Subject: Double-sided rack for 96 sample tubes

Hello,

We supply hospital and teaching laboratories. Their technicians keep one bench rack for 0.5 mL tubes and another for 1.5 and 2.0 mL tubes. We want a single double-sided rack with 96 places for the small tubes on one face and 96 for the large ones on the other. Only one face is used at a time. Places run 8 by 12, to match their plate records, and the first place must be marked on each face.

The tubes are bought ware. The 0.5 mL tube has a 7.9 mm body, straight for its upper 20 mm, a 10 mm rim and a length of 30 mm. The larger ones have a 10.8 mm body, a 13 mm rim and a length of 39 to 40.6 mm; the 1.5 mL has a conical tip and the 2.0 mL a round bottom.

Tubes must go in and out one-handed, stand at least 7 mm proud, and not touch rims. Caps are pressed shut in the rack on the bench, with up to 70 N on one tube. Spills must stay off the bench. Either way up, the rack may not rock by more than 1 mm, and gloved fingers need 8 mm of room to lift it. Wherever a hand takes hold must stand 50 N.

Empty racks go in drawers, so keep within 260 x 140 x 35 mm and 350 g. They see a -80 °C freezer, 20 minutes of steam at 121 °C (empty), 70% ethanol and dilute bleach. Each arrives showing its item name and lot, which may come off before the first autoclaving.

We need 100,000 a year at no more than 2.50 euros each, packed. The maker is a plastics moulder whose tools only open and shut, with no side-moving parts. One operator has about half a minute of handwork per rack.

Regards,
Purchasing

## Design

The rack itself is lightly loaded: 96 filled large tubes at 3 g weigh about 3 N. The harder cases are 70 N on one tube when a cap is shut, 50 N at a grip, and steam at 121 °C. The difficult requirement is geometric: 192 wells have to fit into 35 mm of height, in a tool that only opens and shuts.

**Two arrays in one height**

The obvious layout sets the wells back to back. A 0.5 mL tube wants about 22 mm of depth and a large one about 26 mm. With only 1.2 mm of floor between them, that makes 49.5 mm. Squeezing both into 35 mm leaves about 17 mm each. With 0.3 mm of play a side, a 40.6 mm tube then leans 0.3 x 40.6 / 16.4 = 0.74 mm at its rim, and neighbours touch.

So I pass the arrays between each other, offset by half a pitch each way. Height then follows from the large well alone: 26.3 mm deep plus a 1.2 mm floor gives 27.5 mm. The small wells are 22 mm deep, which leaves a 30 mm tube 8 mm proud.

The pitch has to clear the rims and leave plastic between the wells. Across, 14 mm would leave 1 mm between 13 mm rims, and two 2.0 mL tubes leaning together take up 1.08 mm. So I use 14.4 mm, which gives 1.4 mm. Along, the same pitch would leave a web of only 0.6 mm between a small and a large well. At 17 mm their axes are 11.1 mm apart and the web is 1.5 mm. It keeps that thickness all the way up, because one well narrows as the other widens. An 18 mm pitch would add 11.5 x 124 x 27.5 mm of solid plastic, about 35 g, and break the mass limit.

The small bore is 8.3 mm under a 0.5 mm lead-in and 8.1 mm where the straight part of the tube ends, 12 mm down. The large bore runs from 11.4 mm to 11.0 mm at the floor. All bores have 0.5 degree of draft. The large floor has a 35 degree conical seat to centre the tip, because those rims have only 1.4 mm to spare. Small rims stand 4.4 mm apart, so a plain floor does there.

Through holes would drain better, but would let a spill reach the bench. The wells are blind, and have to be tipped out after rinsing.

**Material**

The body is polypropylene. It melts near 160 °C, so it stands the steam, and ethanol and dilute bleach do not trouble it. Polystyrene softens below 121 °C. Polycarbonate is tougher in the freezer, but my 375 cm³ would weigh 450 g in it against 339 g in polypropylene, and it costs more and suffers from repeated steam. Frozen polypropylene is brittle, so the rack has no clips or hinges to snap, but a fall could still crack it.

**Margins and grips**

The outermost well axes span 195.5 x 108 mm. About 8 mm beyond them on every side gives a block of 212 x 124 mm. Left solid, the front margin would be nearly 8 mm thick between the wells, and cooling time grows roughly with the square of thickness. I core the margins until the thickest section is about 6.5 mm by my estimate, which saves about a third of the cooling.

The back and right walls get 20 open flutes, ending 2 mm under the deck. Their steel shuts against the other mould half, so they have 3 degrees of draft. The front wall must stay smooth for a label, so 11 three-cornered pockets, 23 mm deep, hide behind it. Seven smaller ones, 15 mm deep, do the same on the left. All open towards the large wells' face, so the tool still pulls straight.

A spill on a bare deck would run off, so a rim 1 mm high stands round the wells on each face, and the rack is 29.5 mm high over both. On the small wells' face the rim follows the edge. On the other it has to pass inside the flutes, and leaves a margin of about 9 mm outside it at the back and on the right.

The rims lift the large wells' floors off the bench. I take a floor as a flat disc resting on an 11 mm ring, with 70 N on a spot 2 mm wide, which bends it with 18.9 N mm per mm. At 1.2 mm thick it would see 6 x 18.9 / 1.2² = 79 MPa. So each floor has a pad behind it, 8 mm wide and level with the rim. That makes it 2.2 mm thick, and 6 x 18.9 / 2.2² = 23 MPa. The real floor thickens outwards and sees less.

For lifting either way up, finger recesses closed at top and bottom in the end walls would need side-moving steel, and there is only 2.5 to 4 mm between the end wells and those walls. I put a flange across each end instead, 9.5 mm out and 3 mm thick, with 1 mm chamfers at the root. The mould parts at its underside, 12 mm up. Fingers get 12 mm below it one way up and 14.5 mm the other.

The flutes pass through the right flange's root as slots, leaving about 70 mm of its 124 mm. There 50 N gives 50 x 9.5 / (70 x 3² / 6) = 4.5 MPa. On the left, the bending spreads into the wall above and below the flange. Taking that wall as 1.5 mm all along, 6 x 1.92 / 1.5² = 5.1 MPa. Polypropylene yields at about 30 MPa.

A sunk pointer beside the first small well marks that face, and a bevelled corner marks the other.

**Feeding and finishing the moulding**

A one-cavity injection mould is enough. At an estimated 46 s a cycle, 100,000 racks take about 1,280 hours. Each half carries 96 polished pins for the wells, none deeper than three diameters. The large pins sit on the moving half, so that the moulding stays there for the ejectors.

An edge gate at one end would have to push plastic over 230 mm. A direct sprue in the middle of the deck needs about 135 mm, and a cold sprue keeps the tool cheaper than a heated one. It lands on the middle pad, between four small wells and above the seat of a large one, and feeds outwards through at least 3.4 mm. The pads are also feet, so no stub may stand up. A flat blade riding on the pads around it cuts the sprue level with them.

Item and lot go on a 65 x 22 mm label of white polypropylene film, 0.1 mm thick, die-cut from the roll. Its acrylic adhesive is made for untreated polyolefins. Moulded lettering could not carry a changing lot number without work on the tool. Nothing else is bought in.

The order is: mould and eject; clip the warm sprue and shave the pad; cool the body flat; check for rocking and gauge corner and centre wells on both faces; press on the label; pack.

**Against the brief**

- 96 places a face, 8 by 12, first place marked: met.
- Tubes in and out one-handed: met. The large bore keeps 0.2 mm of play even at the floor, and the small one 0.2 mm where the straight body ends.
- 7 mm proud: met, with 8 mm for small tubes and over 12 mm for large ones. Measured from the top of the rim it is 1 mm less, which leaves 7 mm and nothing for tolerance. If the buyer measures there, which has to be asked, the small wells must be made shallower.
- Rims not touching: met. A 1.5 mL rim moves 0.3 x 40.6 / 25.8 = 0.47 mm, so two leave 0.46 mm of the 1.4 mm gap. The 2.0 mL tube rocks about the centre of its round end, and its rim moves 0.3 x 35.2 / 19.6 = 0.54 mm, so two leave 0.32 mm. A 14 mm pitch would save about 16 g, but miss by about 0.1 mm for 2.0 mL.
- 70 N on a tube: met in the small wells, where punching out the 5.5 mm floor means shearing 137 mm², or 0.5 MPa. Met for a single press in the large wells too. Their floors rest on the bench through their pads, and where a bowed deck or a sunken pad leaves one to bend, it sees at most 23 MPa against a yield of about 30 MPa. Fatigue from repeated presses isn't in that sum. It has to be worked out before release, above all at the gate pad, and the floors thickened if they fall short.
- Spills off the bench: met for spills into the wells and, on a level bench, for spills inside the rims. The smaller room, on the large wells' face, is 201 x 114 mm less 96 mouths of 121 mm², which at 1 mm deep holds 11 mL, or five 2.0 mL tubes. Missed for a spill outside the rim on that face, on the back or right margin, where it runs off through the flutes. To catch it the flutes would need an outer wall, and it has to be worked out whether such slender steel, no longer backed by the mould's wall, would stand the filling. The model has the flutes open.
- Rocking under 1 mm: to be tested, also after autoclaving.
- Finger room of 8 mm: met, 12 mm at the lower side.
- 50 N at a grip: met, about 5 MPa spread along the whole flange, and about 8 MPa under a hand 75 mm wide. Met across the long walls too: a fingertip 10 mm wide over a front pocket bends 1.4 mm of wall across 6.6 mm, and 6 x (50 x 6.6 / 8) / (10 x 1.4²) = 13 MPa.
- Size: met, 231 x 124 x 29.5 mm over the flanges and rims, within 260 x 140 x 35 mm.
- Mass: met, 375 cm³ x 0.905 = 339 g against 350 g.
- Steam, freezer and cleaning agents: to be tested. A frozen rack must not be dropped. Whether the buyer can work with that is still to be asked; if not, the body needs a tougher grade that also stands the steam.
- Item and lot: not shown yet. The label has the room and is peeled off before the first autoclaving, but it is drawn blank, and its print and the way each lot number gets onto it must be settled before release.
- 100,000 a year: met on the estimated cycle. Half a minute of handwork: to be tested.
- 2.50 euros: not costed. Resin, machine time, tool, label, handwork and packing have to be added up before release. One moulded body, one cavity, a cold sprue, cored margins and polypropylene all serve it.

The thinnest plastic is the large wells' rim where it passes the back corner flute, 0.75 mm, and it needs watching for short filling. So do the lands between the pockets and the wells' lead-ins, 0.8 mm at the front and 0.9 mm on the left.

design.py (build123d, millimetres) builds the pieces and their assembly, and ends with product, the parts list, where each made piece names the folder of its shop programs. Its other words: joins: how the copies of a body hold; order: each copy with the way it comes from, and how far; carries: the load of its use; yearly: how many are made in a year; spec: the ratings, loads, sizes and flows of such a product.

FILE: design.py
"""Double-sided 96-well microcentrifuge tube rack: 0.5 mL wells on top, 1.5 mL wells underneath."""
from math import cos, radians, sin, tan

from build123d import *


# Block, with a grip flange at each end
LENGTH, WIDTH, HEIGHT = 212, 124, 27.5  # the height is from deck to deck, without the rims
CORNER_R, EDGE_R = 4.5, 0.6
RIM_H, RIM_W, RIM_TAPER = 1, 1.2, 5  # a rim round the wells on each face holds spills, and is the foot the other way up
RIM_BACK, RIM_RIGHT = 8.75, 9.5  # on the large wells' face the rim passes inside the flutes
FLANGE_OUT, FLANGE_T = 9.5, 3
ROOT_BLEND = 1  # chamfer on both sides of each flange's root
PARTING = 11  # the mould splits under the flanges
DRAFT = 0.5  # degrees, on walls and bores

# The two arrays lie half a pitch apart each way, so their wells pass between each other
COLUMNS, ROWS = 12, 8
PITCH_X, PITCH_Y = 17, 14.4  # two leaning 2.0 mL tubes take up 1.1 mm between their 13 mm rims
SHIFT_X, SHIFT_Y = PITCH_X / 4, PITCH_Y / 4
END_COLUMN, END_ROW = (COLUMNS - 1) * PITCH_X / 2, (ROWS - 1) * PITCH_Y / 2
LEAD_IN = 0.5
FLOOR, FLOOR_R = 1.2, 0.8  # under the middle of a large well, without its pad; radius round the end of each well, pocket and flute
SMALL_D = 8.3  # tube 0.5 hole: narrows to 8.1 where the tube's shank ends
SMALL_DEPTH = 22  # a 30 mm tube stands 8 proud
LARGE_D = 11.4  # tube 1.5 hole (11.0 to 11.6), takes 2.0 mL tubes too
LARGE_DEPTH = HEIGHT - FLOOR  # a 39 mm tube stands over 12 proud
SEAT_D, SEAT_FLAT_D, SEAT_SLOPE = 7.5, 1, 35  # a cone in the floor centres the large tube's tip, so the 13 mm rims stay apart
SEAT_DEPTH = (SEAT_D - SEAT_FLAT_D) / 2 * tan(radians(SEAT_SLOPE))

# The thick margins are cored out: three-cornered pockets open downward between the large wells along the front and left walls,
# and the other two walls have open flutes
POCKET_WALL, POCKET_CORNER_R = 1.5, 1.2
FRONT_POCKET_R, FRONT_POCKET_DEPTH = 2.4, 23  # the radius of a pocket is that of the circle inside it
LEFT_POCKET_R, LEFT_POCKET_DEPTH = 1.7, PARTING + FLANGE_T + ROOT_BLEND  # up through the flange's root
FLUTE_W, FLUTE_DEPTH, FLUTE_R, FLUTE_H = 8, 5, 3, RIM_H + HEIGHT - 2
CORNER_FLUTE_DEPTH, CORNER_FLUTE_SHIFT = 8, 1.5  # in the two corners that have no well
FLUTE_OUT, FLUTE_DRAFT = 3, 3  # their steel passes through the right flange's root and shuts on the other half

MARK_R, MARK_DEPTH, MARK_TAPER, MARK_X = 2, 0.3, 20, -100
CORNER_CUT, CORNER_CUT_SLOPE = 9, 30  # a bevel marks the large wells' A1 and thins that corner

# A pad behind each large well's seat, level with the rim, stiffens the thin floor and rests it on the bench
# Gate: the sprue lands on the middle pad, and is shaved flush so that the rack stands flat
PAD_D = 8  # wider than the seat; the cut face sinks a little as it cools, and is drawn flat

# Blank self-adhesive label on the front wall; the film follows the wall's draft but is drawn flat
LABEL_L, LABEL_H, LABEL_R, LABEL_X = 65, 22, 1.5, -67
LABEL_T = 0.1

# Handling: heights are from the bench, with the rack standing on its lower rim
RACK_N, SMALL_TUBE_N, LARGE_TUBE_N = 3.3, 0.01, 0.03  # weights: empty rack, filled tubes
CAP_N = 70  # pressing a snap cap shut
LIFT = 70  # room to roll the rack over
WALL_GRIP = [0, -WIDTH / 2, RIM_H + HEIGHT / 2]  # across both long walls, abreast of the centre of mass
FLANGE_GRIP = [(LENGTH + FLANGE_OUT) / 2, 0, RIM_H + PARTING + FLANGE_T / 2]  # a hand at each end
MASS_Y, MASS_Z = 1.0, 1.7  # the centre of mass, from the line between the two flange grips
ROLL_TORQUE = [[angle, round(RACK_N * (MASS_Y * cos(radians(angle)) - MASS_Z * sin(radians(angle))), 1)] for angle in range(0, 181, 30)]
SMALL_MOUTH = [SHIFT_X - PITCH_X / 2, SHIFT_Y - PITCH_Y / 2, RIM_H + HEIGHT]
LARGE_MOUTH = [-SHIFT_X + PITCH_X / 2, -SHIFT_Y + PITCH_Y / 2, RIM_H]


def well(d, depth, seat=False):
    """A drafted well along +z from its mouth at the origin, with a lead-in and a radius round its floor."""
    mouth_r = d / 2 + LEAD_IN
    floor = depth - SEAT_DEPTH if seat else depth
    with BuildPart() as hole:
        with BuildSketch():
            Circle(mouth_r)
        extrude(amount=LEAD_IN, taper=45)
        extrude(hole.faces().sort_by(Axis.Z)[-1], amount=floor - LEAD_IN, taper=DRAFT)
        fillet(hole.edges().group_by(Axis.Z)[-1], FLOOR_R)
        if seat:
            with Locations((0, 0, floor + SEAT_DEPTH / 2)):
                Cone(SEAT_D / 2, SEAT_FLAT_D / 2, SEAT_DEPTH)
    return hole.part


def pocket(r, depth):
    """The room of one pocket, rising along +z behind a wall that looks toward -y."""
    with BuildPart() as room:
        with BuildSketch() as mouth:
            with Locations((0, POCKET_WALL + r)):
                RegularPolygon(r, 3, major_radius=False, rotation=90)
            fillet(mouth.vertices(), POCKET_CORNER_R)
        extrude(amount=depth)
        draft(room.faces().filter_by(Axis.Z, reverse=True), Plane.XY, DRAFT)
        fillet(room.edges().group_by(Axis.Z)[-1], FLOOR_R)
    return room.part


def flute(depth):
    """The room of one flute, rising along +z in a wall that looks toward +y."""
    with BuildPart() as room:
        with BuildSketch(), Locations((0, FLUTE_OUT)):
            RectangleRounded(FLUTE_W, depth + FLUTE_OUT, FLUTE_R, align=(Align.CENTER, Align.MAX))
        extrude(amount=FLUTE_H)
        draft(room.faces().filter_by(Axis.Z, reverse=True), Plane.XY, FLUTE_DRAFT)
        fillet(room.edges().group_by(Axis.Z)[-1], FLOOR_R)
    return room.part


def flutes():
    """One flute beyond each column and each row of large wells."""
    plain, corner = flute(FLUTE_DEPTH), flute(CORNER_FLUTE_DEPTH)
    back = Pos(-SHIFT_X, WIDTH / 2, -RIM_H) * GridLocations(PITCH_X, 0, COLUMNS, 1)
    right = Pos(LENGTH / 2, -SHIFT_Y, -RIM_H) * GridLocations(0, PITCH_Y, 1, ROWS)
    with BuildPart() as rooms:
        with Locations(back[1:]):
            add(plain)
        with Locations(right[1:]):
            add(plain, rotation=(0, 0, -90))
        with Locations(back[0] * Pos(X=-CORNER_FLUTE_SHIFT), right[0] * Pos(Y=-CORNER_FLUTE_SHIFT) * Rot(Z=-90)):
            add(corner)
    return rooms.part


def make_rack():
    small_well = well(SMALL_D, SMALL_DEPTH)
    large_well = well(LARGE_D, LARGE_DEPTH, seat=True)
    front_pocket = pocket(FRONT_POCKET_R, FRONT_POCKET_DEPTH)
    left_pocket = pocket(LEFT_POCKET_R, LEFT_POCKET_DEPTH)
    with BuildPart() as rack:
        # Block, drafted both ways from the parting line
        with BuildSketch(Plane.XY.offset(PARTING)) as outline:
            RectangleRounded(LENGTH, WIDTH, CORNER_R)
        extrude(amount=HEIGHT + RIM_H - PARTING, taper=DRAFT)
        extrude(outline.sketch, amount=-(PARTING + RIM_H), taper=DRAFT)
        levels = rack.edges().group_by(Axis.Z)
        fillet(levels[0] + levels[-1], EDGE_R)

        # Decks, sunk within their rims
        with BuildSketch(Plane.XY.offset(HEIGHT + RIM_H)):
            RectangleRounded(LENGTH - 2 * RIM_W, WIDTH - 2 * RIM_W, CORNER_R - RIM_W)
        extrude(amount=-RIM_H, taper=RIM_TAPER, mode=Mode.SUBTRACT)
        with BuildSketch(Plane.XY.offset(-RIM_H)), Locations(((RIM_W - RIM_RIGHT) / 2, (RIM_W - RIM_BACK) / 2)):
            RectangleRounded(LENGTH - RIM_W - RIM_RIGHT, WIDTH - RIM_W - RIM_BACK, CORNER_R - RIM_W)
        extrude(amount=RIM_H, taper=RIM_TAPER, mode=Mode.SUBTRACT)

        # Flanges
        with BuildSketch(Plane.XY.offset(PARTING)):
            RectangleRounded(LENGTH + 2 * FLANGE_OUT, WIDTH, CORNER_R)
        extrude(amount=FLANGE_T, taper=DRAFT)

        # Root chamfers, which run out in the block's corners
        for z, way in ((PARTING + FLANGE_T, 1), (PARTING, -1)):
            with BuildSketch(Plane.XY.offset(z)):
                RectangleRounded(LENGTH + 2 * ROOT_BLEND, WIDTH - ROOT_BLEND, CORNER_R)
            extrude(amount=way * 2 * ROOT_BLEND, taper=45)

        # Flutes and pockets
        add(flutes(), mode=Mode.SUBTRACT)
        with Locations((-SHIFT_X, -WIDTH / 2)), GridLocations(PITCH_X, 0, COLUMNS - 1, 1):
            add(front_pocket, mode=Mode.SUBTRACT)
        with Locations((-LENGTH / 2, -SHIFT_Y)), GridLocations(0, PITCH_Y, 1, ROWS - 1):
            add(left_pocket, rotation=(0, 0, -90), mode=Mode.SUBTRACT)

        # Pads behind the large wells, the middle one for the gate
        with BuildSketch(Plane.XY.offset(HEIGHT)), Locations((-SHIFT_X, -SHIFT_Y)), GridLocations(PITCH_X, PITCH_Y, COLUMNS, ROWS):
            Circle(PAD_D / 2)
        extrude(amount=RIM_H, taper=RIM_TAPER)

        # A1 marks: a pointer on top, a bevelled corner underneath
        with BuildSketch(Plane.XY.offset(HEIGHT)), Locations((MARK_X, END_ROW + SHIFT_Y)):
            RegularPolygon(MARK_R, 3)
        extrude(amount=-MARK_DEPTH, taper=MARK_TAPER, mode=Mode.SUBTRACT)
        with BuildSketch(Plane.XY.offset(-RIM_H)), Locations((LENGTH / 2, WIDTH / 2)):
            RegularPolygon(CORNER_CUT, 4)
        extrude(amount=CORNER_CUT, taper=CORNER_CUT_SLOPE, mode=Mode.SUBTRACT)

        # Wells
        with Locations((SHIFT_X, SHIFT_Y, HEIGHT)), GridLocations(PITCH_X, PITCH_Y, COLUMNS, ROWS):
            add(small_well, rotation=(180, 0, 0), mode=Mode.SUBTRACT)
        with Locations((-SHIFT_X, -SHIFT_Y)), GridLocations(PITCH_X, PITCH_Y, COLUMNS, ROWS):
            add(large_well, mode=Mode.SUBTRACT)
    return rack.part


def make_label():
    with BuildPart() as label:
        with BuildSketch():
            RectangleRounded(LABEL_L, LABEL_H, LABEL_R)
        extrude(amount=LABEL_T)
    return label.part


def act(name, mate, at, travel, newtons, **hands):
    """A move against weight alone: the tubes have play in their wells, and nothing snaps or springs."""
    return {"act": name, "mate": mate, "from": 0, "to": travel, "at": at, **hands,
            "by": ["weight"], "curve": [[0, 0], [0.5, newtons], [travel, newtons]], "source": "worked"}


if __name__ == "__main__":
    assembly = Compound(children=[
        Location((0, 0, RIM_H)) * make_rack(),  # Rack-1
        Location((LABEL_X, -WIDTH / 2, RIM_H + HEIGHT / 2), (90, 0, 0)) * make_label(),  # Label-1
    ])

product = {
    "name": "Double-sided 96-well microcentrifuge tube rack",
    "yearly": 100000,
    "pieces": {
        "Rack": {"folder": "rack", "material": "PP", "finish": "#2f6fe0 plastic"},  # slightly translucent
        "Label": {"folder": "label", "material": "PP", "finish": "white plastic"},
    },
    "joins": [["Label-1", "Rack-1", "glue"]],  # the label's own pressure-sensitive adhesive
    "order": [{"put": ["Rack-1"]}, {"put": ["Label-1"], "from": [0, -1, 0], "travel": 20}],
    "carries": [{"on": ["Rack-1"], "newtons": COLUMNS * ROWS * LARGE_TUBE_N}],
    "spec": {
        "size": [LENGTH + 2 * FLANGE_OUT, WIDTH, HEIGHT + 2 * RIM_H],
        "grams": 339,
        "mates": [["Rack-1", "tube 0.5 hole"], ["Rack-1", "tube 1.5 hole"], ["Rack-1", "tube 2 hole"]],
        "wetted": ["Rack-1"],  # by spills and washing; the sample stays in its tube
        "meets": ["water", "ethanol", "bleach", "autoclave"],
        "range_c": [-80, 121],  # of the rack, autoclaved empty; the label only names the item and lot, and is peeled off first
        "loads": [{"on": "Rack-1", "newtons": CAP_N, "way": [0, 0, -1], "at": [*SMALL_MOUTH[:2], RIM_H + HEIGHT - SMALL_DEPTH]}],
        "acts": [
            act("lift", "bench", WALL_GRIP, LIFT, RACK_N, grip="Rack-1"),
            act("0.5 mL tube into hole", "tube 0.5", SMALL_MOUTH, SMALL_DEPTH, -SMALL_TUBE_N, hold="Rack-1"),
            act("0.5 mL tube from hole", "tube 0.5", SMALL_MOUTH, SMALL_DEPTH, SMALL_TUBE_N, hold="Rack-1"),
            # The empty rack, lifted by both flanges, rolls about its long axis: degrees and N mm
            {"act": "turn over", "mate": "other hand", "from": 0, "to": 180, "at": FLANGE_GRIP, "grip": "Rack-1", "hold": "Rack-1",
             "by": ["weight"], "curve": ROLL_TORQUE, "source": "worked"},
            # The large wells now face up; their place is given as drawn
            act("1.5 mL tube into hole, rack turned over", "tube 1.5", LARGE_MOUTH, LARGE_DEPTH, -LARGE_TUBE_N, hold="Rack-1"),
            act("1.5 mL tube from hole, rack turned over", "tube 1.5", LARGE_MOUTH, LARGE_DEPTH, LARGE_TUBE_N, hold="Rack-1"),
        ],
    },
}
